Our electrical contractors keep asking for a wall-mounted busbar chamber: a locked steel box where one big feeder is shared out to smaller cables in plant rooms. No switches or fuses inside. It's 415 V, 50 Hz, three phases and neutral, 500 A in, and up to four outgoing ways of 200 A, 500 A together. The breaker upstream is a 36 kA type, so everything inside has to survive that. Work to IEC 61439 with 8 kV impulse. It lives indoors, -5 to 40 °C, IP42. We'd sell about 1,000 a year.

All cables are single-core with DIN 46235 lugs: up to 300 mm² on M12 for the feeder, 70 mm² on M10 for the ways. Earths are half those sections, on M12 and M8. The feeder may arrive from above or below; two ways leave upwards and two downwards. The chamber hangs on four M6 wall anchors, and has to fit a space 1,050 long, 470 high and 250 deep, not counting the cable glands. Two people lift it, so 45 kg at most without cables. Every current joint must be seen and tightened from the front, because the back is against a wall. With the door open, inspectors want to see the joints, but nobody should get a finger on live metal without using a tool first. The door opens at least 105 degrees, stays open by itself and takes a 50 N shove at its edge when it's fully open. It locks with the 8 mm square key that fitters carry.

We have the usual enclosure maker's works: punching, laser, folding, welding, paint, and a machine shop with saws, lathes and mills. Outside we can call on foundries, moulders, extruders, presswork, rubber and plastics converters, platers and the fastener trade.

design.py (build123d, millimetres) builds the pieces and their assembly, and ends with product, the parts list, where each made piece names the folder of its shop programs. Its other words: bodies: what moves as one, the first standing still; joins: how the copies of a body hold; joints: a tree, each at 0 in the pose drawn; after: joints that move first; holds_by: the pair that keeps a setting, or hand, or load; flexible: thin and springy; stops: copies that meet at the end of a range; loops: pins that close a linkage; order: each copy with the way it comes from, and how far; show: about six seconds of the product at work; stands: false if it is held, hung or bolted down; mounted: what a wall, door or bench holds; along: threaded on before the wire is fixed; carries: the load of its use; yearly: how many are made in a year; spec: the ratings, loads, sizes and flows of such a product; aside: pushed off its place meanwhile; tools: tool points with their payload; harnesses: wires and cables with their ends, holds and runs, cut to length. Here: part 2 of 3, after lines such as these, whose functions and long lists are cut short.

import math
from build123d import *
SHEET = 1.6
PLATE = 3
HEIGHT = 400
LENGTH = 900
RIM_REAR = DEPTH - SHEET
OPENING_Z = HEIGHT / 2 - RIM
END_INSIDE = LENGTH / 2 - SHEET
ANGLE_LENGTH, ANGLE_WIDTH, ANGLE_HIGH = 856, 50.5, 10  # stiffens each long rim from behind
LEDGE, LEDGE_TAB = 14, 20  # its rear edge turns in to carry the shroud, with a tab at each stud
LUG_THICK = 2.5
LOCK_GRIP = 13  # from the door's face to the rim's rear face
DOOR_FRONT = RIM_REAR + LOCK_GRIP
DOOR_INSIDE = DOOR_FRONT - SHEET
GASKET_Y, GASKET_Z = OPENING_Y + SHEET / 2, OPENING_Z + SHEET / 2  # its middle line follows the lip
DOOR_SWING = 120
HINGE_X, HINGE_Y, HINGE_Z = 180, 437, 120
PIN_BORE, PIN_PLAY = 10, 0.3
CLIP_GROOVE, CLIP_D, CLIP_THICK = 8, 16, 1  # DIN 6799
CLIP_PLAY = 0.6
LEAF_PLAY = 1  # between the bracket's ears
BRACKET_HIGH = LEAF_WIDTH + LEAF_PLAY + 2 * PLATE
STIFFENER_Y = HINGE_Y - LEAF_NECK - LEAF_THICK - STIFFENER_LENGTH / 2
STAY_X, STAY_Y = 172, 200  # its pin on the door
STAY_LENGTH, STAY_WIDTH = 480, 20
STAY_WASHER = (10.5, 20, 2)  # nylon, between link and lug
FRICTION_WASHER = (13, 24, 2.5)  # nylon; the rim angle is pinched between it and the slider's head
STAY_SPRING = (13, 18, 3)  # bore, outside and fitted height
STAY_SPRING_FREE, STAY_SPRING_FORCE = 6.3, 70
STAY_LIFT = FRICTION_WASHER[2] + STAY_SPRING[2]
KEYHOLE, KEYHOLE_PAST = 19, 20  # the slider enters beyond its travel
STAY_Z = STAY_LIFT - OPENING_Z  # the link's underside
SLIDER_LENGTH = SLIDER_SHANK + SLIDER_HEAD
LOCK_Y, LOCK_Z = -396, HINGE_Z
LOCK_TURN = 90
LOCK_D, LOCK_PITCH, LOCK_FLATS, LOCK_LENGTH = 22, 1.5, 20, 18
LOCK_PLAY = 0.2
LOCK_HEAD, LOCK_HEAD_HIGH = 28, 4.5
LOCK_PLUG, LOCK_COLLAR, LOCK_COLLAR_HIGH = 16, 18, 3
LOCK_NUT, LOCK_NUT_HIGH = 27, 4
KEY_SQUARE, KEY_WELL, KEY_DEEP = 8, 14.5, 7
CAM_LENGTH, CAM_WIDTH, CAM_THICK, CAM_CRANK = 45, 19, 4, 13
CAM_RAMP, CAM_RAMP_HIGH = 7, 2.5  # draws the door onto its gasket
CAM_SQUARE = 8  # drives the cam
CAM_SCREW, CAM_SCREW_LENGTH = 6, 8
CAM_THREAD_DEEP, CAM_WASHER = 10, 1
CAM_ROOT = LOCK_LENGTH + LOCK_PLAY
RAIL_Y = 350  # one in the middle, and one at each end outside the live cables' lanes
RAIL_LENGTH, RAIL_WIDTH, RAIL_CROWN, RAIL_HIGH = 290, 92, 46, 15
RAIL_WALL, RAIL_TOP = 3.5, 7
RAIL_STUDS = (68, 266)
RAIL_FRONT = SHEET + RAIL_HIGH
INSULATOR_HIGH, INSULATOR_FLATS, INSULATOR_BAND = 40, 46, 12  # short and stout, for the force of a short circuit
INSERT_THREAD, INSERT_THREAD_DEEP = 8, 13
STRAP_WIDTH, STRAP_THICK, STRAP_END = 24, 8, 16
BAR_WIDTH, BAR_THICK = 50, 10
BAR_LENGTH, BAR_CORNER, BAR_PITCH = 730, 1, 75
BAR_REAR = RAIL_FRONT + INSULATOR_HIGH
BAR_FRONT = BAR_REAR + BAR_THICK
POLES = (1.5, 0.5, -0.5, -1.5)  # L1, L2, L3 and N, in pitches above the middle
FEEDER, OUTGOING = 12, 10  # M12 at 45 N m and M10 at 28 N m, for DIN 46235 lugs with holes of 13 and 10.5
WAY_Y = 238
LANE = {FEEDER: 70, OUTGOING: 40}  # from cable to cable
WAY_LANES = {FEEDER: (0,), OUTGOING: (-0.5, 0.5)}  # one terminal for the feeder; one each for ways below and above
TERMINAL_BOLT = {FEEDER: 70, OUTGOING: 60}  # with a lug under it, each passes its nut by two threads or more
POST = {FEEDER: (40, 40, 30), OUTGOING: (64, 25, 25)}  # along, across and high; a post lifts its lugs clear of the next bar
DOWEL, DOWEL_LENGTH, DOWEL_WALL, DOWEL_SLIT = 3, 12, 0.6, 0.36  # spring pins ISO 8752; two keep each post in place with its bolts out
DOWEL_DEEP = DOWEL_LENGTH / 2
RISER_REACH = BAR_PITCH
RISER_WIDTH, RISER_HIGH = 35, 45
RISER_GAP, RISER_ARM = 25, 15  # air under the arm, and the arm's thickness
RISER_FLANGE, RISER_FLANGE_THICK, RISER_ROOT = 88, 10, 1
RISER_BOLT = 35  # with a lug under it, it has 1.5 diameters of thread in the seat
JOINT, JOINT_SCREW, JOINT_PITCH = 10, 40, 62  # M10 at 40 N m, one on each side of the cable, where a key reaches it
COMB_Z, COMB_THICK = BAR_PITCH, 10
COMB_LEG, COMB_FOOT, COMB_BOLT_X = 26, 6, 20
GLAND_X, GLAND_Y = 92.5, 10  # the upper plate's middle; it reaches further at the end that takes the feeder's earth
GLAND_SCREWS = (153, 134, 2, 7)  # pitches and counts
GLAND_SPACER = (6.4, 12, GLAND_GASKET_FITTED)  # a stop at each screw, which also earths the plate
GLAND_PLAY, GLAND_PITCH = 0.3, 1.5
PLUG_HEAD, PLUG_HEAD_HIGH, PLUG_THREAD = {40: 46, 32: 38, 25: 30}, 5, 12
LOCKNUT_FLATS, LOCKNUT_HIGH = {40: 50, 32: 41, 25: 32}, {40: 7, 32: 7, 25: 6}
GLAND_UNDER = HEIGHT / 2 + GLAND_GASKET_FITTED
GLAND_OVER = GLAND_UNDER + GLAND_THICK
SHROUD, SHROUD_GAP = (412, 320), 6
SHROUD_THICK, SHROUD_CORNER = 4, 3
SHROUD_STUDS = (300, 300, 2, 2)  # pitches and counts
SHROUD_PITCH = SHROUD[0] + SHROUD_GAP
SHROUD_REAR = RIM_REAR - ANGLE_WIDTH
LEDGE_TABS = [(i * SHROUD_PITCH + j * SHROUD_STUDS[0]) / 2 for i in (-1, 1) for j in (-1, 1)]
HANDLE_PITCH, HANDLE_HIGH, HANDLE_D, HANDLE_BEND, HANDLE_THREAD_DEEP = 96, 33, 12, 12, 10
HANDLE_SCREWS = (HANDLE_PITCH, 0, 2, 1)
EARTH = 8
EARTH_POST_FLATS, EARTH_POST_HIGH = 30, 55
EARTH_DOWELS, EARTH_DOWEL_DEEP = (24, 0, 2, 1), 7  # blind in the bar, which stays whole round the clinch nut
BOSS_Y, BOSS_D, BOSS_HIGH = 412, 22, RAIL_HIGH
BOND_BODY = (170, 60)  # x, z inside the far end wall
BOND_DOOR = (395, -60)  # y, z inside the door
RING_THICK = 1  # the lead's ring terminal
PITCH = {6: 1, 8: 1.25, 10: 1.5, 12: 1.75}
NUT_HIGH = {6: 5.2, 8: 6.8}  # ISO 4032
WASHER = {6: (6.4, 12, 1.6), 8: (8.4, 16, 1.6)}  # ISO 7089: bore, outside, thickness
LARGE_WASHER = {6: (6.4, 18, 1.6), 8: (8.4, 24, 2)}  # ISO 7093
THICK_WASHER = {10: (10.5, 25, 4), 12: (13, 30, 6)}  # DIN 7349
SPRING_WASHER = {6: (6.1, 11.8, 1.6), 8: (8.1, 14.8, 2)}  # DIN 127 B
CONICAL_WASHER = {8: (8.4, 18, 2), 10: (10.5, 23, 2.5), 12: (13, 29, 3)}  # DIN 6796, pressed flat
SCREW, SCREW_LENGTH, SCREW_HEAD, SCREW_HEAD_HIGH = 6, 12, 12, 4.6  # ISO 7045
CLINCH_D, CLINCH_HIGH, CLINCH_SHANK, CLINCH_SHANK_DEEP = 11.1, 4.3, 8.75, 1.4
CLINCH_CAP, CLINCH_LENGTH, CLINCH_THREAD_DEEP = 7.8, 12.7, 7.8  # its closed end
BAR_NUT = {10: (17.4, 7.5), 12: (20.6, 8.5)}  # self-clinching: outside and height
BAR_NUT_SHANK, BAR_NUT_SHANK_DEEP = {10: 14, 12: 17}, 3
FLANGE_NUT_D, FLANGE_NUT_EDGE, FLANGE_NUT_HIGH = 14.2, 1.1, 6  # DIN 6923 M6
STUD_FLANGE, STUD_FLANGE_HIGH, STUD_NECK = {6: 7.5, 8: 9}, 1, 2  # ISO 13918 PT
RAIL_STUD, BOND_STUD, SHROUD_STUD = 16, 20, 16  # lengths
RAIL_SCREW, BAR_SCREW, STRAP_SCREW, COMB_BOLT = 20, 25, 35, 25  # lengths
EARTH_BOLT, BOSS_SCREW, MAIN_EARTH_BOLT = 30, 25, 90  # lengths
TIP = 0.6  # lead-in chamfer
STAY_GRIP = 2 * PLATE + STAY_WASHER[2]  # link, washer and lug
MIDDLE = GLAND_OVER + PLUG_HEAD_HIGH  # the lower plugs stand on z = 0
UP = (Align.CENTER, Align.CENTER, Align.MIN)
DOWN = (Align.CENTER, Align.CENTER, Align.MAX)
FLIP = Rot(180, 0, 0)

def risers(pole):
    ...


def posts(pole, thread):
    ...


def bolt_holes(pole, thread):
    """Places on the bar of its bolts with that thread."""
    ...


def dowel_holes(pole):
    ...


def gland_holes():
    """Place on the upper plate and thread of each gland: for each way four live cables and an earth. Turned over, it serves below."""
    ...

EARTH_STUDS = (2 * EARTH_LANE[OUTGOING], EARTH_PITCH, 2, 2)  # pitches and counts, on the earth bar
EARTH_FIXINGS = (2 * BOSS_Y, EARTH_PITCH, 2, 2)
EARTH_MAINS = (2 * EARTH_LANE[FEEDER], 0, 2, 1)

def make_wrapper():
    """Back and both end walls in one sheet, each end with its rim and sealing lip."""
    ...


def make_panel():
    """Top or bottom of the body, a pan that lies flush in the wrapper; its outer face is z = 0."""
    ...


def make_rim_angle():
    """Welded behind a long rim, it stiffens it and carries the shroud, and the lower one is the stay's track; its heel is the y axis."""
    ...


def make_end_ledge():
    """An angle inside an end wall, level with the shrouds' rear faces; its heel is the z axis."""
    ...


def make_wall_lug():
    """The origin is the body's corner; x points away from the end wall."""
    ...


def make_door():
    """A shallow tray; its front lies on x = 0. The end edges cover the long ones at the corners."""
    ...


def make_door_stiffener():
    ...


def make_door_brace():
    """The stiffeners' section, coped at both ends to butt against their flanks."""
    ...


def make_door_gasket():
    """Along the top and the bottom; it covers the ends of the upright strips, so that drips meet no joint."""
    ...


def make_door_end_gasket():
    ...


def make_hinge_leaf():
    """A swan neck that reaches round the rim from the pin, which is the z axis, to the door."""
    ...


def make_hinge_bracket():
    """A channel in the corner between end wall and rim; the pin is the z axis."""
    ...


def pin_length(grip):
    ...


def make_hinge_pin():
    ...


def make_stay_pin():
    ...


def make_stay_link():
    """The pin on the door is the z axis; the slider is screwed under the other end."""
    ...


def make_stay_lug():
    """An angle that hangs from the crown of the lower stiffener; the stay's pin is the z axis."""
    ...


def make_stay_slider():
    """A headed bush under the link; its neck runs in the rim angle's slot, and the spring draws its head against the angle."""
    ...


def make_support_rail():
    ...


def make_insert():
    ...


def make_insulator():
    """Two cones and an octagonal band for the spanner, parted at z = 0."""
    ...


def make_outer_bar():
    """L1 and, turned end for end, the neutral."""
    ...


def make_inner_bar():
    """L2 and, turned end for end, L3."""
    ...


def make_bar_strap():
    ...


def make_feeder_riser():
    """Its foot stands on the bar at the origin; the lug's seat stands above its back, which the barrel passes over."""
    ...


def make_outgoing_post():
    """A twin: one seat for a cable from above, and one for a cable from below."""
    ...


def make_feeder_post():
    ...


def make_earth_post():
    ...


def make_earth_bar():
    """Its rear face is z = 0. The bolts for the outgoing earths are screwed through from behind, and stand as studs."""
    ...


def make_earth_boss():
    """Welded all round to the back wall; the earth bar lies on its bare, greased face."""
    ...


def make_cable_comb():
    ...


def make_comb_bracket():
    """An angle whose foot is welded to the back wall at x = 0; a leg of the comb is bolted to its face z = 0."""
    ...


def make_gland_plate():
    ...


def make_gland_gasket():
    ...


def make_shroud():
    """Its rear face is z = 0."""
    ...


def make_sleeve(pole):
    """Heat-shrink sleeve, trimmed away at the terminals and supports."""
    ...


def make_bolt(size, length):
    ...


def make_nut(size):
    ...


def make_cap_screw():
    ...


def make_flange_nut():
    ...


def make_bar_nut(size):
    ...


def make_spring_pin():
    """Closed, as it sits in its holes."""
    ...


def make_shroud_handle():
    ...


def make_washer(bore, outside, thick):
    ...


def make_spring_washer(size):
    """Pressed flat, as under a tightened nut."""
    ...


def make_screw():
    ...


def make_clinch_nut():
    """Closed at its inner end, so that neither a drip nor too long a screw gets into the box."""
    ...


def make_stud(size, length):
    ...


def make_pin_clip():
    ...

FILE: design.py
def make_blanking_plug(size):
    with BuildPart() as plug:
        Cylinder(PLUG_HEAD[size] / 2, PLUG_HEAD_HIGH, align=UP)
        fillet(plug.edges().sort_by(Axis.Z)[-1], PLUG_HEAD_HIGH / 2)
        Cylinder(size / 2, PLUG_THREAD, align=DOWN)
        chamfer(plug.edges().sort_by(Axis.Z)[0], TIP)
        Cylinder(size / 2 - 2 * GLAND_PITCH, PLUG_THREAD, align=DOWN, mode=Mode.SUBTRACT)
        with Locations((0, 0, PLUG_HEAD_HIGH)):  # driver slot
            Box(size / 2, PLUG_HEAD_HIGH / 2, PLUG_HEAD_HIGH, mode=Mode.SUBTRACT)
    return plug.part


def make_thin_nut(size, flats, high):
    with BuildPart() as nut:
        with BuildSketch():
            RegularPolygon(flats / 2, 6, major_radius=False)
            Circle(size / 2, mode=Mode.SUBTRACT)
        extrude(amount=high)
    return nut.part


def make_locknut(size):
    return make_thin_nut(size, LOCKNUT_FLATS[size], LOCKNUT_HIGH[size])


def make_lock_barrel():
    with BuildPart() as barrel:
        Cylinder(LOCK_D / 2, LOCK_LENGTH, align=DOWN)
        Box(LOCK_FLATS, LOCK_FLATS, 2 * LOCK_LENGTH, mode=Mode.INTERSECT)
        Cylinder(LOCK_HEAD / 2, LOCK_HEAD_HIGH, align=UP)
        chamfer(barrel.edges().group_by(Axis.Z)[-1], 0.4 * LOCK_HEAD_HIGH)
        with Locations((0, 0, LOCK_HEAD_HIGH)):
            CounterBoreHole(LOCK_PLUG / 2 + LOCK_PLAY / 4, LOCK_COLLAR / 2 + LOCK_PLAY / 2, LOCK_COLLAR_HIGH)
    return barrel.part


def make_lock_plug():
    with BuildPart() as plug:
        with Locations((0, 0, -CAM_ROOT)):
            Cylinder(LOCK_PLUG / 2, LOCK_HEAD_HIGH + CAM_ROOT, align=UP)
            Box(CAM_SQUARE, CAM_SQUARE, CAM_THICK - LOCK_PLAY, align=DOWN)
        with Locations((0, 0, LOCK_HEAD_HIGH)):
            Cylinder(LOCK_COLLAR / 2, LOCK_COLLAR_HIGH, align=DOWN)
            Cylinder(KEY_WELL / 2, KEY_DEEP, align=DOWN, mode=Mode.SUBTRACT)
            Box(KEY_SQUARE, KEY_SQUARE, KEY_DEEP, align=DOWN)
        with Locations((0, 0, -CAM_ROOT - CAM_THICK)):
            Cylinder(CAM_SCREW / 2, CAM_THREAD_DEEP, align=UP, mode=Mode.SUBTRACT)
    return plug.part


def make_lock_cam():
    """Cranked forward to bear on the rim's rear face."""
    with BuildPart() as cam:
        with BuildSketch(Plane.XZ):
            crank = [(0, -CAM_ROOT), (CAM_CRANK, -CAM_ROOT), (CAM_CRANK + CAM_ROOT - LOCK_GRIP, -LOCK_GRIP), (CAM_LENGTH, -LOCK_GRIP)]
            Polygon(*((x, z - CAM_THICK) for x, z in crank), *crank[::-1], align=None)
        extrude(amount=CAM_WIDTH / 2, both=True)
        fillet(cam.edges().filter_by(Axis.Z).group_by(Axis.X)[-1], CAM_WIDTH / 4)
        with BuildSketch(Plane.YZ):
            with Locations((-CAM_WIDTH / 2, -LOCK_GRIP)):
                Polygon((0, 0), (0, -CAM_RAMP_HIGH), (CAM_RAMP, 0), align=None)
            mirror(about=Plane.YZ)
        extrude(amount=CAM_LENGTH, dir=(1, 0, 0), mode=Mode.SUBTRACT)
        with Locations((0, 0, -CAM_ROOT)):
            Cylinder(CAM_WIDTH / 2, CAM_THICK, align=DOWN)
            Box(CAM_SQUARE + LOCK_PLAY / 2, CAM_SQUARE + LOCK_PLAY / 2, CAM_THICK, align=DOWN, mode=Mode.SUBTRACT)
    return cam.part


def make_cam_screw():
    """A hexagon screw with a captive washer."""
    with BuildPart() as screw:
        with Locations((0, 0, CAM_WASHER)):
            add(make_bolt(CAM_SCREW, CAM_SCREW_LENGTH + CAM_WASHER))
        Cylinder(LOCK_PLUG / 2, CAM_WASHER, align=UP)
    return screw.part


# ---------------------------------------------------------------- places

FORWARD, BACKWARD = (1, 0, 0), (-1, 0, 0)
FAR, NEAR = (0, 1, 0), (0, -1, 0)
ABOVE, BELOW = (0, 0, 1), (0, 0, -1)


def place(x, y, z, axis=ABOVE, along=None):
    """A place counted from the middle of the back: the piece's z lies on axis, its x on along."""
    return Plane((x, y, MIDDLE + z), along or (FAR if axis[0] else FORWARD), axis).location


def lifted(places, *heights):
    """Each place, moved to each height along its own axis."""
    return [p * Pos(0, 0, h) for p in places for h in heights]


SIDES = [place(0, 0, 0, ABOVE), place(0, 0, 0, BELOW)]
LUGS = [place(-LUG_THICK / 2, j * LENGTH / 2, k * HEIGHT / 2, (j * k, 0, 0), (0, j, 0)) for j in (-1, 1) for k in (1, -1)]
HINGES = [place(HINGE_X, HINGE_Y, k * HINGE_Z) for k in (1, -1)]
LOCKS = [place(DOOR_FRONT, LOCK_Y, k * LOCK_Z, FORWARD, NEAR) for k in (1, -1)]
STIFFENERS = [place(DOOR_INSIDE, STIFFENER_Y, k * HINGE_Z, BACKWARD) for k in (1, -1)]
BRACES = [place(DOOR_INSIDE, j * STAY_Y, 0, BACKWARD, ABOVE) for j in (-1, 1)]
ANGLES = [side * Pos(RIM_REAR, 0, OPENING_Z) for side in SIDES]
END_LEDGES = [place(SHROUD_REAR, j * END_INSIDE, 0, (0, 0, j), BACKWARD) for j in (-1, 1)]
STAY = place(STAY_X, STAY_Y, STAY_Z, ABOVE, NEAR)
SLIDER = STAY * Pos(STAY_LENGTH, 0, 0)
RAILS = [place(SHEET, j * RAIL_Y, 0, FORWARD) for j in (-1, 1, 0)]
RAIL_FIXINGS = [rail * p for rail in RAILS for p in GridLocations(*RAIL_STUDS, 2, 2)]
SUPPORTS = [rail * Pos(0, pole * BAR_PITCH, RAIL_HIGH) for rail in RAILS for pole in POLES]
END_SUPPORTS, MIDDLE_SUPPORTS = SUPPORTS[:-len(POLES)], SUPPORTS[-len(POLES):]
BARS = [place(BAR_REAR, 0, pole * BAR_PITCH, FORWARD, FAR if pole > 0 else NEAR) for pole in POLES]
BAR_NUTS = {size: [flat * Pos(*at) for flat, pole in zip(BARS, POLES) for at in bolt_holes(abs(pole), size)] for size in BAR_NUT}
DOWELS = [flat * Pos(*at, BAR_THICK) for flat, pole in zip(BARS, POLES) for at in dowel_holes(abs(pole))]
RISERS = [place(BAR_FRONT, y, pole * BAR_PITCH, FORWARD, BELOW if pole > 0 else ABOVE) for pole in POLES for y in risers(pole)]
JOINTS = [riser * Pos(0, j * JOINT_PITCH / 2, RISER_FLANGE_THICK) for riser in RISERS for j in (-1, 1)]
RISER_SEATS = [riser * Pos(RISER_REACH, 0, RISER_HIGH) for riser in RISERS]
POSTS = {size: [place(BAR_FRONT, y, pole * BAR_PITCH, FORWARD) for pole in POLES for y in posts(pole, size)] for size in POST}
POST_SEATS = {size: [p * Pos(lane * LANE[size], 0, POST[size][2]) for p in POSTS[size] for lane in WAY_LANES[size]] for size in POST}
FEEDER_SEATS = POST_SEATS[FEEDER] + RISER_SEATS
COMBS = [side * Pos(0, 0, COMB_Z - COMB_THICK / 2) * Rot(0, 0, -90) for side in SIDES]
COMB_FIXINGS = [side * Pos(COMB_BOLT_X, j * WAY_Y, COMB_Z - COMB_THICK / 2) for side in SIDES for j in (-1, 1)]
SHROUDS = [place(SHROUD_REAR, j * SHROUD_PITCH / 2, 0, FORWARD) for j in (-1, 1)]
SHROUD_FIXINGS = [place(SHROUD_REAR, y, k * SHROUD_STUDS[1] / 2, FORWARD) for k in (1, -1) for y in LEDGE_TABS]
HANDLE_FIXINGS = [shroud * p for shroud in SHROUDS for p in GridLocations(*HANDLE_SCREWS)]
ENTRIES = [side * Pos(GLAND_X, GLAND_Y, 0) for side in SIDES]
GLAND_FIXINGS = [entry * p for entry in ENTRIES for p in GridLocations(*GLAND_SCREWS)]
GLANDS = {size: [entry * Pos(x, y, 0) for entry in ENTRIES for x, y, thread in gland_holes() if thread == size] for size in PLUG_HEAD}
EARTH_BAR = place(SHEET + BOSS_HIGH, 0, 0, FORWARD)
EARTH_TERMINALS, BOSSES, EARTH_POSTS = ([EARTH_BAR * p for p in GridLocations(*grid)] for grid in (EARTH_STUDS, EARTH_FIXINGS, EARTH_MAINS))
BONDS = [place(BOND_BODY[0], END_INSIDE, BOND_BODY[1], NEAR), place(DOOR_INSIDE, *BOND_DOOR, BACKWARD)]

# Heights in the stacks on studs and bolts
BAR_SEAT = INSULATOR_HIGH + BAR_THICK
OVER_BAR = BAR_SEAT + LARGE_WASHER[8][2]
OVER_STRAP = OVER_BAR + STRAP_THICK + LARGE_WASHER[8][2]
EARTH_SEAT = BAR_THICK + EARTH_POST_HIGH
RING_SEAT = STUD_FLANGE_HIGH + WASHER[6][2] + NUT_HIGH[6]

if __name__ == "__main__":
    panel, lug, screw, clinch_nut = make_panel(), make_wall_lug(), make_screw(), make_clinch_nut()
    outer_bar, inner_bar = make_outer_bar(), make_inner_bar()
    outer_sleeve, inner_sleeve = make_sleeve(POLES[0]), make_sleeve(POLES[1])
    lug_bolt = {size: make_bolt(size, length) for size, length in TERMINAL_BOLT.items()}
    flange_nut, spring_pin = make_flange_nut(), make_spring_pin()
    bar_nut = {size: make_bar_nut(size) for size in BAR_NUT}
    large = {size: make_washer(*sizes) for size, sizes in LARGE_WASHER.items()}
    nut = {size: make_nut(size) for size in NUT_HIGH}
    spring = {size: make_spring_washer(size) for size in SPRING_WASHER}
    washer = {size: make_washer(*sizes) for size, sizes in (WASHER | THICK_WASHER).items()}
    flat = {size: sizes[2] for size, sizes in (WASHER | THICK_WASHER).items()}
    sprung = {size: sizes[2] for size, sizes in SPRING_WASHER.items()}
    conical = {size: make_washer(*sizes) for size, sizes in CONICAL_WASHER.items()}
    both = {size: flat[size] + sizes[2] for size, sizes in CONICAL_WASHER.items()}

    def copies(piece, places, *heights, turn=Location()):
        return [p * turn * piece for p in lifted(places, *(heights or (0,)))]

    assembly = Compound(children=[
        place(0, 0, 0) * make_wrapper(),  # Wrapper-1
        *copies(panel, SIDES, HEIGHT / 2),  # Panel
        *copies(make_rim_angle(), ANGLES),  # Rim angle
        *copies(make_end_ledge(), END_LEDGES),  # End ledge
        *copies(lug, LUGS),  # Wall lug
        *copies(make_hinge_bracket(), HINGES),  # Hinge bracket
        *copies(make_hinge_pin(), HINGES, BRACKET_HIGH / 2),  # Hinge pin
        *copies(make_pin_clip(), HINGES, -BRACKET_HIGH / 2 - CLIP_PLAY - CLIP_THICK, turn=Rot(0, 0, 90)),  # Pin clip

        place(DOOR_FRONT, 0, 0) * make_door(),  # Door-1
        *copies(make_door_stiffener(), STIFFENERS),  # Door stiffener
        *copies(make_door_brace(), BRACES),  # Door brace
        *copies(make_hinge_leaf(), HINGES, -LEAF_PLAY / 2),  # Hinge leaf
        *copies(make_door_gasket(), [place(DOOR_INSIDE, 0, k * GASKET_Z, BACKWARD) for k in (1, -1)]),  # Door gasket
        *copies(make_door_end_gasket(), [place(DOOR_INSIDE, j * GASKET_Y, 0, BACKWARD, ABOVE) for j in (-1, 1)]),  # Door end gasket
        *copies(make_lock_barrel(), LOCKS),  # Lock barrel
        *copies(make_lock_plug(), LOCKS),  # Lock plug
        *copies(make_lock_cam(), LOCKS),  # Lock cam
        *copies(make_cam_screw(), LOCKS, -CAM_ROOT - CAM_THICK, turn=FLIP),  # Cam screw
        *copies(make_thin_nut(LOCK_D, LOCK_NUT, LOCK_NUT_HIGH), LOCKS, -SHEET, turn=FLIP),  # Lock nut

        place(STAY_X, STAY_Y, STAY_Z + STAY_GRIP - PLATE) * make_stay_lug(),  # Stay lug-1
        STAY * make_stay_link(),  # Stay link-1
        STAY * Pos(0, 0, PLATE) * make_washer(*STAY_WASHER),  # Stay washer-1
        STAY * Pos(0, 0, STAY_GRIP) * make_stay_pin(),  # Stay pin-1
        STAY * Pos(0, 0, -CLIP_PLAY - CLIP_THICK) * make_pin_clip(),  # Pin clip-3
        SLIDER * make_stay_slider(),  # Stay slider-1
        SLIDER * Pos(0, 0, -STAY_LIFT) * make_washer(*FRICTION_WASHER),  # Friction washer-1
        SLIDER * Pos(0, 0, -STAY_SPRING[2]) * make_washer(*STAY_SPRING),  # Stay spring-1
        SLIDER * Pos(0, 0, PLATE) * screw,  # Slider screw-1

        *copies(make_support_rail(), RAILS),  # Support rail
        *copies(make_stud(8, RAIL_STUD), RAIL_FIXINGS),  # Rail stud
        *copies(washer[8], RAIL_FIXINGS, RAIL_WALL),  # Rail washer
        *copies(spring[8], RAIL_FIXINGS, RAIL_WALL + flat[8]),  # Rail spring washer
        *copies(nut[8], RAIL_FIXINGS, RAIL_WALL + flat[8] + sprung[8]),  # Rail nut
        *copies(make_insulator(), SUPPORTS, INSULATOR_HIGH / 2),  # Insulator
        *copies(make_insert(), [p * end for p in SUPPORTS for end in (Location(), Pos(0, 0, INSULATOR_HIGH) * FLIP)]),  # Insert
        *copies(spring[8], SUPPORTS, -RAIL_TOP, turn=FLIP),  # Insulator spring washer
        *copies(make_bolt(8, RAIL_SCREW), SUPPORTS, -RAIL_TOP - sprung[8], turn=FLIP),  # Insulator screw

        *copies(outer_bar, [BARS[0], BARS[3]]),  # Outer bar
        *copies(inner_bar, [BARS[1], BARS[2]]),  # Inner bar
        BARS[0] * outer_sleeve,  # Red sleeve-1
        BARS[1] * inner_sleeve,  # Yellow sleeve-1
        BARS[2] * inner_sleeve,  # Blue sleeve-1
        BARS[3] * outer_sleeve,  # Black sleeve-1
        *copies(large[8], SUPPORTS, BAR_SEAT),  # Bar washer
        *copies(spring[8], END_SUPPORTS, OVER_BAR),  # Bar spring washer
        *copies(make_bolt(8, BAR_SCREW), END_SUPPORTS, OVER_BAR + sprung[8]),  # Bar screw
        place(RAIL_FRONT + OVER_BAR, 0, 0, FORWARD, ABOVE) * make_bar_strap(),  # Bar strap-1
        *copies(large[8], MIDDLE_SUPPORTS, OVER_BAR + STRAP_THICK),  # Strap washer
        *copies(spring[8], MIDDLE_SUPPORTS, OVER_STRAP),  # Strap spring washer
        *copies(make_bolt(8, STRAP_SCREW), MIDDLE_SUPPORTS, OVER_STRAP + sprung[8]),  # Strap screw

        *copies(bar_nut[OUTGOING], BAR_NUTS[OUTGOING], turn=FLIP),  # Bar nut M10
        *copies(bar_nut[FEEDER], BAR_NUTS[FEEDER], turn=FLIP),  # Bar nut M12
        *copies(spring_pin, DOWELS, DOWEL_DEEP),  # Post pin
        *copies(make_feeder_riser(), RISERS),  # Feeder riser
        *copies(washer[JOINT], JOINTS),  # Joint washer
        *copies(conical[JOINT], JOINTS, flat[JOINT]),  # Joint spring washer
        *copies(make_cap_screw(), JOINTS, both[JOINT]),  # Joint screw
        *copies(make_feeder_post(), POSTS[FEEDER]),  # Feeder post
        *copies(washer[FEEDER], FEEDER_SEATS, 0, flat[FEEDER]),  # Feeder washer
        *copies(conical[FEEDER], FEEDER_SEATS, 2 * flat[FEEDER]),  # Feeder spring washer
        *copies(lug_bolt[FEEDER], POST_SEATS[FEEDER], flat[FEEDER] + both[FEEDER]),  # Feeder bolt
        *copies(make_bolt(FEEDER, RISER_BOLT), RISER_SEATS, flat[FEEDER] + both[FEEDER]),  # Riser bolt
        *copies(make_outgoing_post(), POSTS[OUTGOING]),  # Outgoing post
        *copies(washer[OUTGOING], POST_SEATS[OUTGOING]),  # Outgoing washer
        *copies(conical[OUTGOING], POST_SEATS[OUTGOING], flat[OUTGOING]),  # Outgoing spring washer
        *copies(lug_bolt[OUTGOING], POST_SEATS[OUTGOING], both[OUTGOING]),  # Outgoing bolt

        *copies(make_cable_comb(), COMBS),  # Cable comb
        *copies(make_comb_bracket(), COMB_FIXINGS, turn=Pos(SHEET - COMB_BOLT_X, 0, 0) * FLIP),  # Comb bracket
        *copies(large[SCREW], COMB_FIXINGS, COMB_THICK),  # Comb washer
        *copies(make_bolt(SCREW, COMB_BOLT), COMB_FIXINGS, COMB_THICK + LARGE_WASHER[SCREW][2]),  # Comb bolt
        *copies(flange_nut, COMB_FIXINGS, -PLATE, turn=FLIP),  # Comb nut

        *copies(make_gland_gasket(), ENTRIES, HEIGHT / 2),  # Gland gasket
        *copies(make_washer(*GLAND_SPACER), GLAND_FIXINGS, HEIGHT / 2),  # Gland spacer
        *copies(make_gland_plate(), ENTRIES, GLAND_UNDER),  # Gland plate
        *copies(clinch_nut, GLAND_FIXINGS, HEIGHT / 2 - SHEET, turn=FLIP),  # Clinch nut
        *copies(screw, GLAND_FIXINGS, GLAND_OVER),  # Gland screw
        *copies(make_blanking_plug(40), GLANDS[40], GLAND_OVER),  # Blanking plug M40
        *copies(make_blanking_plug(32), GLANDS[32], GLAND_OVER),  # Blanking plug M32
        *copies(make_blanking_plug(25), GLANDS[25], GLAND_OVER),  # Blanking plug M25
        *copies(make_locknut(40), GLANDS[40], GLAND_UNDER, turn=FLIP),  # Locknut M40
        *copies(make_locknut(32), GLANDS[32], GLAND_UNDER, turn=FLIP),  # Locknut M32
        *copies(make_locknut(25), GLANDS[25], GLAND_UNDER, turn=FLIP),  # Locknut M25

        *copies(make_shroud(), SHROUDS),  # Shroud
        *copies(make_stud(SCREW, SHROUD_STUD), SHROUD_FIXINGS),  # Shroud stud
        *copies(flange_nut, SHROUD_FIXINGS, SHROUD_THICK),  # Shroud nut
        *copies(make_shroud_handle(), SHROUDS, SHROUD_THICK),  # Shroud handle
        *copies(screw, HANDLE_FIXINGS, turn=FLIP),  # Handle screw

        EARTH_BAR * make_earth_bar(),  # Earth bar-1
        *copies(make_earth_boss(), BOSSES, -BOSS_HIGH),  # Earth boss
        *copies(washer[EARTH], BOSSES, BAR_THICK),  # Boss washer
        *copies(conical[EARTH], BOSSES, BAR_THICK + flat[EARTH]),  # Boss spring washer
        *copies(make_bolt(EARTH, BOSS_SCREW), BOSSES, BAR_THICK + both[EARTH]),  # Boss screw
        *copies(make_bolt(EARTH, EARTH_BOLT), EARTH_TERMINALS, -flat[EARTH], turn=FLIP),  # Earth bolt
        *copies(washer[EARTH], EARTH_TERMINALS, -flat[EARTH], BAR_THICK),  # Earth washer
        *copies(conical[EARTH], EARTH_TERMINALS, BAR_THICK + flat[EARTH]),  # Earth spring washer
        *copies(nut[EARTH], EARTH_TERMINALS, BAR_THICK + both[EARTH]),  # Earth nut
        *copies(make_earth_post(), EARTH_POSTS, BAR_THICK),  # Earth post
        *copies(spring_pin, [seat * p for seat in EARTH_POSTS for p in GridLocations(*EARTH_DOWELS)], BAR_THICK + DOWEL_DEEP),  # Earth post pin
        *copies(bar_nut[FEEDER], EARTH_POSTS, turn=FLIP),  # Earth bar nut
        *copies(washer[FEEDER], EARTH_POSTS, EARTH_SEAT, EARTH_SEAT + flat[FEEDER]),  # Main earth washer
        *copies(conical[FEEDER], EARTH_POSTS, EARTH_SEAT + 2 * flat[FEEDER]),  # Main earth spring washer
        *copies(make_bolt(FEEDER, MAIN_EARTH_BOLT), EARTH_POSTS, EARTH_SEAT + flat[FEEDER] + both[FEEDER]),  # Main earth bolt
        *copies(make_stud(6, BOND_STUD), BONDS),  # Bonding stud
        *copies(washer[6], BONDS, STUD_FLANGE_HIGH),  # Bonding washer
        *copies(spring[6], BONDS, RING_SEAT + RING_THICK),  # Bonding spring washer
        *copies(nut[6], BONDS, STUD_FLANGE_HIGH + flat[6], RING_SEAT + RING_THICK + sprung[6]),  # Bonding nut
    ])


# ---------------------------------------------------------------- product

GREY = "#b4b7b5 paint"
ZINC = "zinc steel"
LAMINATE = "#a9b879 plastic"
LOCK = "quarter-turn enclosure cam lock M22 x 18, for a square key 8, cranked cam 45, grip 13, sealed"
SLEEVES = ("Red", "Yellow", "Blue", "Black")
DOOR_GASKETS = [f"{name}-{n}" for name in ("Door gasket", "Door end gasket") for n in (1, 2)]
PLATE_SCREWS = len(GLAND_FIXINGS) // 2

BAR_COPIES = ("Outer bar-1", "Inner bar-1", "Inner bar-2", "Outer bar-2")


def batch(name, count, which=0):
    """The names of the first, second ... lot of so many copies."""
    return [f"{name}-{which * count + k}" for k in range(1, count + 1)]


def on_bar(name, k, places, *size):
    """The names of bar k's copies of a piece, which has so many on each bar as it has places there."""
    counts = [len(places(pole, *size)) for pole in POLES[:k + 1]]
    return batch(name, sum(counts))[sum(counts[:-1]):]


def bar_nuts(k):
    return [copy for size in BAR_NUT for copy in on_bar(f"Bar nut M{size}", k, bolt_holes, size)]


def post_over(pin):
    """The name of the post that stands on a pin."""
    away = {f"{kind} post-{n}": (p.position - pin.position).length
            for kind, size in (("Feeder", FEEDER), ("Outgoing", OUTGOING)) for n, p in enumerate(POSTS[size], 1)}
    return min(away, key=away.get)


def point(where, height=0):
    return list((where * Pos(0, 0, height)).position)


def thread(male, d, start, end, pitch=None, at=(0, 0)):
    return {"male": male, "d": d, "pitch": pitch or PITCH[d], "from": [*at, start], "to": [*at, end]}


def made(name, material, finish, **more):
    return {name: {"folder": name.lower().replace(" ", "_"), "material": material, "finish": finish, **more}}


def steel_ring(name, bore, outside, thick):
    return {"bought": name, "material": ZINC, "finish": ZINC, "grams": round(math.pi / 4 * (outside**2 - bore**2) * thick * 0.00785, 1)}


def spring_washer(size):
    return steel_ring("spring lock washer M{}, DIN 127 B, {} x {} x {}".format(size, *SPRING_WASHER[size]), *SPRING_WASHER[size])


def conical_washer(size):
    return steel_ring("conical spring washer M{}, DIN 6796, {} x {} x {}".format(size, *CONICAL_WASHER[size]), *CONICAL_WASHER[size])


def large_washer(size):
    return steel_ring("large or penny washer ISO7093 M{0}, {2} x {3}, zinc steel".format(size, *LARGE_WASHER[size]), *LARGE_WASHER[size])


def thick_washer(size):
    return steel_ring("thick washer M{}, DIN 7349, {} x {} x {}".format(size, *THICK_WASHER[size]), *THICK_WASHER[size])


def weld_stud(size, length, grams):
    return {"bought": f"weld stud M{size} x {length}, ISO 13918 PT, steel 4.8, copper plated", "material": "mild steel S235",
            "finish": "copper plated steel", "grams": grams, "threads": [thread(True, size, STUD_NECK, length)]}


def clinched_nut(size):
    outside, high = BAR_NUT[size]
    return {**steel_ring(f"self-clinching nut M{size}, knurled, for a hole of {BAR_NUT_SHANK[size]}", size, outside, high),
            "threads": [thread(False, size, -BAR_NUT_SHANK_DEEP, high)]}


def gland_fittings(size, plug_grams, nut_grams):
    polyamide = {"material": "PA6", "finish": "light grey plastic"}
    return {
        f"Blanking plug M{size}": {"bought": f"blanking plug M{size} x 1.5, polyamide", **polyamide, "grams": plug_grams,
                                   "threads": [thread(True, size, 0, -PLUG_THREAD, GLAND_PITCH)]},
        f"Locknut M{size}": {"bought": f"gland locknut M{size} x 1.5, polyamide", **polyamide, "grams": nut_grams,
                             "threads": [thread(False, size, 0, LOCKNUT_HIGH[size], GLAND_PITCH)]},
    }


def put(way, travel, *lots):
    """A step for each lot, all from the same side."""
    return [{"put": [lot] if isinstance(lot, str) else lot, "from": way, "travel": travel} for lot in lots]


def group(name, first, *steps):
    return {"group": name, "steps": [{"put": [first]}, *steps]}


def rail_steps(k):
    """Insulators, moulded over their inserts, are screwed to a rail from behind; the rail goes in between the ledges' tabs."""
    y = RAILS[k].position.Y
    numbers = range(4 * k + 1, 4 * k + 5)
    return [
        *({"group": f"insulator {n}", "steps": [{"put": batch("Insert", 2, n - 1)}, *put(FORWARD, 60, f"Insulator-{n}")]} for n in numbers),
        group(f"rail {k + 1}", f"Support rail-{k + 1}",
              *put(FORWARD, 60, *(f"@insulator {n}" for n in numbers)),
              *put(BACKWARD, 60, batch("Insulator spring washer", 4, k), batch("Insulator screw", 4, k))),
        {"put": [f"@rail {k + 1}"], "path": [[40, 0, 0], [0, math.copysign(SHROUD_PITCH / 2, y) - y, 0], [210, 0, 0]]},
    ]


def stack(kind, fastener, count, which=0):
    """Flat washers, spring washers and their screws, bolts or nuts, in the order in which they go on."""
    return [batch(f"{kind} {name}", count, which) for name in ("washer", "spring washer", fastener)]


def pole_steps(k):
    """A bar gets its sleeve, nuts, pins and posts on the bench, and is laid on its three insulators."""
    ends = ([f"{name}-{k + 1}", f"{name}-{k + 5}"] for name in ("Bar washer", "Bar spring washer", "Bar screw"))
    return [
        group(f"pole {k + 1}", BAR_COPIES[k],
              *put(FAR, BAR_LENGTH + 20, f"{SLEEVES[k]} sleeve-1"),
              *put(BACKWARD, 40, bar_nuts(k)),
              *put(FORWARD, 100, on_bar("Post pin", k, dowel_holes), on_bar("Outgoing post", k, posts, OUTGOING) + on_bar("Feeder post", k, posts, FEEDER),
                   *stack("Outgoing", "bolt", len(POST_SEATS[OUTGOING]) // len(POLES), k))),
        *put(FORWARD, 250, f"@pole {k + 1}", *ends),
    ]


def feeder_steps():
    """With the bars in place, the strap, the risers and the feeder's bolts go on from the front."""
    washers = batch("Feeder washer", 2 * len(POLES))
    return put(FORWARD, 250, batch("Bar washer", len(POLES), 2), "Bar strap-1", *stack("Strap", "screw", len(POLES)),
               batch("Feeder riser", len(RISERS)), *stack("Joint", "screw", len(JOINTS)),
               washers[::2], washers[1::2], batch("Feeder spring washer", len(POLES)),
               batch("Feeder bolt", len(POSTS[FEEDER])) + batch("Riser bolt", len(RISERS)))


def earth_steps():
    """The bar gets its studs and posts on the bench, is laid between the insulators and screwed to its bosses."""
    studs, mains = len(EARTH_TERMINALS), len(EARTH_POSTS)
    washers, thick = batch("Earth washer", 2 * studs), batch("Main earth washer", 2 * mains)
    return [
        group("earth bar", "Earth bar-1",
              *put(BACKWARD, 80, batch("Earth bar nut", mains), washers[::2], batch("Earth bolt", studs)),  # studs with thread locker
              *put(FORWARD, 120, batch("Earth post pin", 2 * mains), batch("Earth post", mains), thick[::2], thick[1::2],
                   batch("Main earth spring washer", mains), batch("Main earth bolt", mains),
                   washers[1::2], batch("Earth spring washer", studs), batch("Earth nut", studs))),
        *put(FORWARD, 250, "@earth bar", *stack("Boss", "screw", len(BOSSES))),
    ]


def comb_steps(k, outward):
    """A comb is bolted to its two brackets before the bars go in."""
    ways = (("Comb washer", 5), ("Comb bolt", 30), ("Comb nut", -15))
    return [*put(FORWARD, 250, f"Cable comb-{k + 1}"), *({"put": batch(name, 2, k), "path": [[0, 0, outward * off], [250, 0, 0]]} for name, off in ways)]


def shroud_steps(k):
    return [
        group(f"shroud {k + 1}", f"Shroud-{k + 1}", *put(FORWARD, 40, f"Shroud handle-{k + 1}"), *put(BACKWARD, 40, batch("Handle screw", 2, k))),
        *put(FORWARD, 100, f"@shroud {k + 1}"),
    ]


def panel_steps(k, name, outside, inside):
    return [
        group(f"{name} angle", f"Rim angle-{k + 1}", *put(FORWARD, 80, batch("Shroud stud", len(LEDGE_TABS), k))),
        group(name, f"Panel-{k + 1}", *put(inside, 40, batch("Clinch nut", PLATE_SCREWS, k), f"@{name} angle")),
        *put(outside, 90, f"@{name}"),
    ]


def gland_steps(k, outside, inside):
    plugs, nuts = ([copy for size, places in GLANDS.items() for copy in batch(f"{name} M{size}", len(places) // 2, k)]
                   for name in ("Blanking plug", "Locknut"))
    return [
        group(f"gland plate {k + 1}", f"Gland plate-{k + 1}", *put(outside, 40, plugs), *put(inside, 40, nuts)),
        *put(outside, 60, f"Gland gasket-{k + 1}", batch("Gland spacer", PLATE_SCREWS, k), f"@gland plate {k + 1}", batch("Gland screw", PLATE_SCREWS, k)),
    ]


def from_inside(copy, middle, *free):
    """A small piece behind the door: it is drawn free, and leaves over the shroud's far corner and by the upper window."""
    start, corner = sum(map(Vector, free), Vector(middle)), (ANGLE_LENGTH / 2 + END_INSIDE) / 2
    lane, under, over = RAIL_Y - LEDGE_TAB, MIDDLE + SHROUD[1] / 2, MIDDLE + OPENING_Z
    way = [start, *map(Vector, [(STAY_X, lane, start.Z), (STAY_X, lane, under), (STAY_X, corner, under), (STAY_X, corner, over),
                                (GLAND_X, corner, over), (GLAND_X, lane, over), (GLAND_X, lane, over + 90)])]
    return {"put": [copy], "path": [*free, *(list(b - a) for a, b in zip(way, way[1:]))]}


PIN_LIFT = [0, 0, BRACKET_HIGH + PLATE]  # a hinge pin then hangs in its bracket's upper ear
PIN_DRAWN = [0, 0, pin_length(BRACKET_HIGH) + 1]
OFF_END_WALL = [[0, -30, 0], [120, 0, 0]]  # away from the far end wall and out through the front
UNLOCKED = {"upper lock": LOCK_TURN, "lower lock": LOCK_TURN}
FAULT_KA = 36
FAULT_PEAK = 2.1 * FAULT_KA  # IEC 61439-1
FAULT_FROM, FAULT_TO = risers(POLES[0])[0], bolt_holes(POLES[0], OUTGOING)[-1][0]  # along L1, from the feeder to its farthest terminal
FAULT_FORCE = round(0.2 * FAULT_PEAK**2 * (FAULT_TO - FAULT_FROM) / BAR_PITCH)
FAULT_SIDEWAYS = {FEEDER: 2150, OUTGOING: 1800}  # N on a terminal, from the cores that run beside its own
FAULT_ON_COMB = 1600  # N, what the cores in one head don't cancel among them

product = {
    "name": "Wall-mounted busbar chamber, 500 A, four poles",
    "yearly": 1000,
    "pieces": {
        **made("Wrapper", "steel DC01", GREY),
        **made("Panel", "steel DC01", GREY),
        **made("Rim angle", "steel DC01", GREY),
        **made("End ledge", "steel DC01", GREY),
        **made("Wall lug", "structural steel S355", GREY),
        **made("Hinge bracket", "steel DC01", GREY),
        **made("Hinge pin", "free-cutting steel 11SMnPb30", ZINC),
        **made("Door", "steel DC01", GREY),
        **made("Door stiffener", "steel DC01", GREY),
        **made("Door brace", "steel DC01", GREY),
        **made("Hinge leaf", "mild steel S235", GREY),
        **made("Door gasket", "foam", "black foam"),  # all gaskets are EPDM foam, drawn unsqueezed
        **made("Door end gasket", "foam", "black foam"),
        **made("Stay lug", "mild steel S235", GREY),
        **made("Stay link", "steel DC01", ZINC),
        **made("Stay pin", "free-cutting steel 11SMnPb30", ZINC),
        **made("Stay slider", "brass C360", "brass", threads=[thread(False, SCREW, 0, -SLIDER_LENGTH)]),
        **made("Support rail", "aluminium 6061-T6", "aluminium"),
        **made("Insulator", "BMC", "#9c1f1c plastic"),
        **made("Insert", "brass C360", "brass", threads=[thread(False, INSERT_THREAD, 0, INSERT_THREAD_DEEP)]),
        **made("Outer bar", "aluminium 6101-T6", "tin"),
        **made("Inner bar", "aluminium 6101-T6", "tin"),
        **made("Earth bar", "aluminium 6101-T6", "tin", threads=[
            thread(False, EARTH, 0, BAR_THICK, at=(p.position.X, p.position.Y)) for p in GridLocations(*EARTH_STUDS)]),
        **made("Earth boss", "mild steel S235", GREY, threads=[thread(False, EARTH, 0, BOSS_HIGH)]),
        **made("Earth post", "aluminium 6101-T6", "tin"),
        **made("Feeder riser", "aluminium 6101-T6", "tin", threads=[thread(False, FEEDER, RISER_GAP, RISER_HIGH, at=(RISER_REACH, 0))]),
        **made("Feeder post", "aluminium 6101-T6", "tin"),
        **made("Outgoing post", "aluminium 6101-T6", "tin"),
        **made("Bar strap", "G10 laminate", LAMINATE),
        **made("Cable comb", "G10 laminate", LAMINATE),
        **made("Comb bracket", "steel DC01", GREY),
        **made("Gland plate", "aluminium 5052-H32", GREY),
        **made("Gland gasket", "foam", "black foam"),
        **made("Shroud", "PC V0", "clear"),
        # The lock comes with its seals, spring and quarter-turn stop, which are left undrawn
        "Lock barrel": {"bought": LOCK, "material": "zinc die-cast", "finish": "chrome", "grams": 29, "threads": [thread(True, LOCK_D, 0, -LOCK_LENGTH, LOCK_PITCH)]},
        "Lock plug": {"bought": LOCK, "material": "zinc die-cast", "finish": "chrome", "grams": 26,
                      "threads": [thread(False, CAM_SCREW, LOCK_PLAY - CAM_ROOT - CAM_THICK, CAM_THREAD_DEEP - CAM_ROOT - CAM_THICK)]},
        "Lock cam": {"bought": LOCK, "material": ZINC, "finish": ZINC, "grams": 26},
        "Cam screw": {"bought": LOCK, "material": ZINC, "finish": ZINC, "grams": 6, "threads": [thread(True, CAM_SCREW, 0, -CAM_SCREW_LENGTH)]},
        "Lock nut": {"bought": LOCK, "material": ZINC, "finish": ZINC, "grams": 8, "threads": [thread(False, LOCK_D, 0, LOCK_NUT_HIGH, LOCK_PITCH)]},
        "Pin clip": {"bought": f"DIN6799 {CLIP_GROOVE}"},
        "Stay washer": {"bought": f"NYLON M{PIN_BORE}"},
        "Friction washer": {"bought": "NYLON M12"},
        "Stay spring": {"bought": "crest-to-crest wave spring {1} x {0}, free height {3}, {4} N at {2}".format(*STAY_SPRING, STAY_SPRING_FREE, STAY_SPRING_FORCE),
                        "material": "stainless spring steel 301", "finish": "bright steel", "grams": 0.8},
        # Sleeve is bought by the metre; the fitter cuts it to length and trims its windows by hand
        **{f"{colour} sleeve": {"bought": f"heat-shrink busbar sleeve for 50 x 10, 1 kV, {colour.lower()}", "material": "PVC",
                                "finish": f"{colour.lower()} plastic", "grams": 52} for colour in SLEEVES},
        "Rail stud": weld_stud(8, RAIL_STUD, 5.3),
        "Rail washer": {"bought": "ISO7089 M8"},
        "Rail spring washer": spring_washer(8),
        "Rail nut": {"bought": "ISO4032 M8"},
        "Insulator spring washer": spring_washer(8),
        "Insulator screw": {"bought": f"ISO4017 M8x{RAIL_SCREW}"},
        "Bar washer": large_washer(8),
        "Bar spring washer": spring_washer(8),
        "Bar screw": {"bought": f"ISO4017 M8x{BAR_SCREW}"},
        "Strap washer": large_washer(8),
        "Strap spring washer": spring_washer(8),
        "Strap screw": {"bought": f"ISO4017 M8x{STRAP_SCREW}"},
        **{f"Bar nut M{size}": clinched_nut(size) for size in BAR_NUT},
        **{name: {"bought": f"slotted spring pin ISO 8752 {DOWEL} x {DOWEL_LENGTH}, heavy duty, 6.32 kN", "material": "spring steel",
                  "finish": "oiled spring steel", "grams": 0.393, "flexible": True} for name in ("Post pin", "Earth post pin")},
        "Joint screw": {"bought": f"ISO4762 M{JOINT}x{JOINT_SCREW}"},
        "Joint washer": thick_washer(JOINT),
        "Joint spring washer": conical_washer(JOINT),
        "Feeder bolt": {"bought": f"ISO4017 M{FEEDER}x{TERMINAL_BOLT[FEEDER]}"},
        "Riser bolt": {"bought": f"ISO4017 M{FEEDER}x{RISER_BOLT}"},
        "Feeder washer": thick_washer(FEEDER),  # two to a bolt as delivered: the lug's palm takes the place of the inner one
        "Feeder spring washer": conical_washer(FEEDER),
        "Outgoing bolt": {"bought": f"ISO4017 M{OUTGOING}x{TERMINAL_BOLT[OUTGOING]}"},
        "Outgoing washer": thick_washer(OUTGOING),
        "Outgoing spring washer": conical_washer(OUTGOING),
        "Comb washer": large_washer(SCREW),
        "Comb bolt": {"bought": f"ISO4017 M{SCREW}x{COMB_BOLT}"},
        **{name: {"bought": f"flange nut M{SCREW}, {face}, class 8, zinc plated, DIN 6923", "material": ZINC, "finish": ZINC, "grams": 3.8,
                  "threads": [thread(False, SCREW, 0, FLANGE_NUT_HIGH)]} for name, face in (("Comb nut", "serrated"), ("Shroud nut", "smooth"))},
        "Shroud stud": weld_stud(SCREW, SHROUD_STUD, 2.8),
        "Shroud handle": {"bought": f"bow handle, polyamide, {HANDLE_PITCH} centres, {HANDLE_HIGH} high, brass inserts M{SCREW}", "material": "PA6-GF30",
                          "finish": "black plastic", "grams": 24,
                          "threads": [thread(False, SCREW, 0, HANDLE_THREAD_DEEP, at=(j * HANDLE_PITCH / 2, 0)) for j in (-1, 1)]},
        "Clinch nut": {"bought": f"blind self-clinching nut M{SCREW}, closed end, for sheet from 1.4", "material": ZINC, "finish": ZINC, "grams": 4.8,
                       "threads": [thread(False, SCREW, -CLINCH_SHANK_DEEP, CLINCH_THREAD_DEEP - CLINCH_SHANK_DEEP)]},
        "Gland spacer": steel_ring("spacer washer {} x {} x {}".format(*GLAND_SPACER), *GLAND_SPACER),
        **{name: {"bought": f"ISO7045 M{SCREW}x{SCREW_LENGTH}"} for name in ("Gland screw", "Handle screw", "Slider screw")},
        **gland_fittings(40, 13.8, 7.3),
        **gland_fittings(32, 9.6, 5.2),
        **gland_fittings(25, 6.5, 2.7),
        "Boss screw": {"bought": f"ISO4017 M{EARTH}x{BOSS_SCREW}"},
        "Boss washer": {"bought": f"ISO7089 M{EARTH}"},
        "Boss spring washer": conical_washer(EARTH),
        "Earth bar nut": clinched_nut(FEEDER),
        "Main earth bolt": {"bought": f"ISO4017 M{FEEDER}x{MAIN_EARTH_BOLT}"},
        "Main earth washer": thick_washer(FEEDER),  # two to a bolt, as on the feeder's terminals
        "Main earth spring washer": conical_washer(FEEDER),
        "Earth bolt": {"bought": f"ISO4017 M{EARTH}x{EARTH_BOLT}"},
        "Earth washer": {"bought": f"ISO7089 M{EARTH}"},
        "Earth spring washer": conical_washer(EARTH),
        "Earth nut": {"bought": f"ISO4032 M{EARTH}"},
        "Bonding stud": weld_stud(6, BOND_STUD, 3),
        "Bonding washer": {"bought": "ISO7089 M6"},
        "Bonding spring washer": spring_washer(6),
        "Bonding nut": {"bought": "ISO4032 M6"},
    },
    "bodies": {
        "body": ["Wrapper-1"],
        "door": ["Door-1", *DOOR_GASKETS, *batch("Door stiffener", 2), *batch("Hinge leaf", 2), *batch("Lock barrel", 2), *batch("Lock nut", 2),
                 *batch("Door brace", 2), "Stay lug-1", "Stay pin-1", "Stay washer-1", "Pin clip-3",
                 "Bonding stud-2", "Bonding washer-2", "Bonding spring washer-2", *batch("Bonding nut", 2, 1)],
        "stay": ["Stay link-1", "Stay slider-1", "Friction washer-1", "Stay spring-1", "Slider screw-1"],
        "upper cam": ["Lock plug-1", "Lock cam-1", "Cam screw-1"],
        "lower cam": ["Lock plug-2", "Lock cam-2", "Cam screw-2"],
    },
    "joins": [
        *([name, "Wrapper-1", "weld"] for name in batch("Panel", 2)),  # flanges spot welded; seams and corners welded shut and ground flush
        *([f"Rim angle-{n}", f"Panel-{n}", "weld"] for n in (1, 2)),  # stitch welded to the rim
        *([f"Rim angle-{k + 1}", name, "weld"] for k in range(2) for name in batch("Shroud stud", len(LEDGE_TABS), k)),  # stud welded
        *([name, "Wrapper-1", "weld"] for name in batch("End ledge", 2)),  # flanges spot welded
        *([name, "Wrapper-1", "weld"] for name in batch("Comb bracket", len(COMB_FIXINGS))),  # a fillet round three edges of the foot
        *([name, "Wrapper-1", "weld"] for name in batch("Wall lug", 4)),  # a fillet round three edges of the lap
        *([name, "Wrapper-1", "weld"] for name in batch("Hinge bracket", 2)),  # a fillet round three edges of the web, noses tacked to the rim
        *(["Wrapper-1", name, "weld"] for name in [*batch("Rail stud", len(RAIL_FIXINGS)), "Bonding stud-1"]),  # stud welded
        *([name, "Wrapper-1", "weld"] for name in batch("Earth boss", len(BOSSES))),  # a fillet all round, with a jig on the four threads
        *([name, "Door-1", "weld"] for name in batch("Door stiffener", 2) + batch("Door brace", 2)),  # brims spot welded
        *([brace, name, "weld"] for brace in batch("Door brace", 2) for name in batch("Door stiffener", 2)),  # across the crown and down both flanks
        *([f"Hinge leaf-{n}", name, "weld"] for n in (1, 2) for name in ("Door-1", f"Door stiffener-{n}")),  # fillets across the foot and the neck
        ["Stay lug-1", "Door stiffener-2", "weld"],  # a seam along each edge of the crown
        ["Door-1", "Bonding stud-2", "weld"],  # stud welded
        *([name, "Door-1", "glue"] for name in DOOR_GASKETS),  # self-adhesive
        # Clinched, with no interference: the press drives the sheet into the nut's knurl and undercut, which are left undrawn
        *([name, f"Panel-{k + 1}", "press"] for k in range(2) for name in batch("Clinch nut", PLATE_SCREWS, k)),
        *([name, BAR_COPIES[k], "press"] for k in range(len(POLES)) for name in bar_nuts(k)),
        *([name, "Earth bar-1", "press"] for name in batch("Earth bar nut", len(EARTH_POSTS))),
        # Spring pins are 0.4 larger than their holes until they are driven in
        *([name, BAR_COPIES[k], "press"] for k in range(len(POLES)) for name in on_bar("Post pin", k, dowel_holes)),
        *([f"Post pin-{n}", post_over(pin), "press"] for n, pin in enumerate(DOWELS, 1)),
        *([name, other, "press"] for k in range(len(EARTH_POSTS)) for name in batch("Earth post pin", 2, k) for other in ("Earth bar-1", f"Earth post-{k + 1}")),
        *([f"Insulator-{k + 1}", name, "overmould"] for k in range(len(SUPPORTS)) for name in batch("Insert", 2, k)),
        *([f"{colour} sleeve-1", name, "press"] for colour, name in zip(SLEEVES, BAR_COPIES)),  # slid on loose and shrunk by heat
    ],
    "joints": [
        {"name": "door", "type": "hinge", "on": "body", "moves": "door", "at": point(HINGES[0]), "axis": ABOVE, "range": [0, DOOR_SWING],
         "after": UNLOCKED, "holds_by": ["Friction washer-1", "Rim angle-2"]},  # the stay's friction holds it open, with 5 to 10 N at its edge
        {"name": "upper lock", "type": "hinge", "on": "door", "moves": "upper cam", "at": point(LOCKS[0]), "axis": FORWARD, "range": [0, LOCK_TURN],
         "holds_by": ["Lock plug-1", "Lock barrel-1"]},
        {"name": "lower lock", "type": "hinge", "on": "door", "moves": "lower cam", "at": point(LOCKS[1]), "axis": FORWARD, "range": [0, LOCK_TURN],
         "holds_by": ["Lock plug-2", "Lock barrel-2"]},
        {"name": "stay", "type": "hinge", "on": "door", "moves": "stay", "at": point(STAY), "axis": ABOVE},  # no full turn: the slider leads it
    ],
    "loops": [{"between": ["body", "stay"], "type": "slot", "at": point(SLIDER, -STAY_LIFT - SHEET / 2), "axis": ABOVE, "along": FAR}],
    "stops": [
        {"joint": "door", "at": 0, "between": ["Door end gasket-1", "Wrapper-1"]},  # all four strips meet the lip
        {"joint": "door", "at": DOOR_SWING, "between": ["Stay slider-1", "Rim angle-2"]},
    ],
    # Supply: 415 V, 50 Hz, 500 A, four wires, from a fuse or breaker upstream; the site's cables end on the terminal bolts.
    # Feeder posts and risers (M12) > bars L1, L2, L3, N > outgoing posts (M10), four ways of 200 A at most. There is no load, switch or sensor.
    # The bars carry 1 A/mm2 at most, with 25 of air between the poles and 19 or more to earth.
    # Earth: site > earth post (M12) > earth bar > a stud M8 for each way, and four welded bosses > body > lead > door;
    # rails and gland plates are earthed through their studs, screws and spacers, on masked seats.
    "harnesses": [{
        "name": "Door earth lead", "after": "Pin clip-3",
        "ends": {"body": {"on": "Bonding stud-1", "by": "ring M6", "at": point(BONDS[0], RING_SEAT), "out": BELOW, "row": NEAR},
                 "door": {"on": "Bonding stud-2", "by": "ring M6", "at": point(BONDS[1], RING_SEAT), "out": ABOVE, "row": BACKWARD}},
        "runs": [["body", 160, "door"]],
        "wires": [["PE", "body.1", "door.1", "6 mm2 green-yellow flex"]],
    }],
    "order": [
        {"put": ["Wrapper-1"]},
        *put(ABOVE, HEIGHT, batch("End ledge", 2)),
        *panel_steps(0, "top", ABOVE, BELOW),
        *panel_steps(1, "bottom", BELOW, ABOVE),
        *put(BACKWARD, 30, batch("Wall lug", 4)),
        *put(FORWARD, 250, batch("Earth boss", len(BOSSES)), batch("Comb bracket", len(COMB_FIXINGS)), batch("Rail stud", len(RAIL_FIXINGS))),
        {"put": [*batch("Hinge bracket", 2), "Bonding stud-1"], "path": OFF_END_WALL},  # the last welds: the body is coated next
        *rail_steps(0),
        *rail_steps(1),
        *rail_steps(2),
        *put(FORWARD, 250, *stack("Rail", "nut", len(RAIL_FIXINGS))),
        *earth_steps(),
        *comb_steps(0, 1),
        *comb_steps(1, -1),
        *(step for k in range(len(POLES)) for step in pole_steps(k)),
        *feeder_steps(),
        *({"put": [name], "path": OFF_END_WALL} for name in ("Bonding washer-1", "Bonding nut-1")),
        {"put": ["Hinge pin-1"], "path": [PIN_DRAWN, [-ANGLE_WIDTH, 0, 0], [0, 0, -BRACKET_HIGH], *OFF_END_WALL]},
        {"put": ["Hinge pin-2"], "path": [PIN_DRAWN, *OFF_END_WALL]},
        group("stay", "Stay slider-1", *put(ABOVE, 20, "Friction washer-1", "Stay spring-1", "Stay link-1", "Slider screw-1")),  # with thread locker
        {"put": ["@stay"], "path": [[0, -KEYHOLE_PAST, 0], [0, 0, 10], [100, 0, 0]]},
        *shroud_steps(0),
        *shroud_steps(1),
        *put(FORWARD, 100, batch("Shroud nut", len(SHROUD_FIXINGS))),
        group("lower stiffener", "Door stiffener-2", *put(BACKWARD, 20, "Stay lug-1")),
        group("door", "Door-1",
              *put(BACKWARD, 80, batch("Hinge leaf", 2), "Bonding stud-2", "Door stiffener-1", "@lower stiffener", batch("Door brace", 2)),  # then coated
              *put(BACKWARD, 20, batch("Door gasket", 2), "Door end gasket-1"),
              {"put": ["Door end gasket-2"], "path": [[-8, 0, 0], [0, 40, 0]]},
              *put(FORWARD, 60, ["Lock barrel-1", "Lock plug-1"], ["Lock barrel-2", "Lock plug-2"]),
              *put(BACKWARD, 80, batch("Lock nut", 2), batch("Lock cam", 2), batch("Cam screw", 2), "Bonding washer-2", "Bonding nut-3")),
        # The door is hung unlocked, with the pins lifted
        {"put": ["@door"], "path": [[4, 0, 0], [0, -18, 0], [100, 0, 0]], "aside": dict.fromkeys(batch("Hinge pin", 2), PIN_LIFT)},
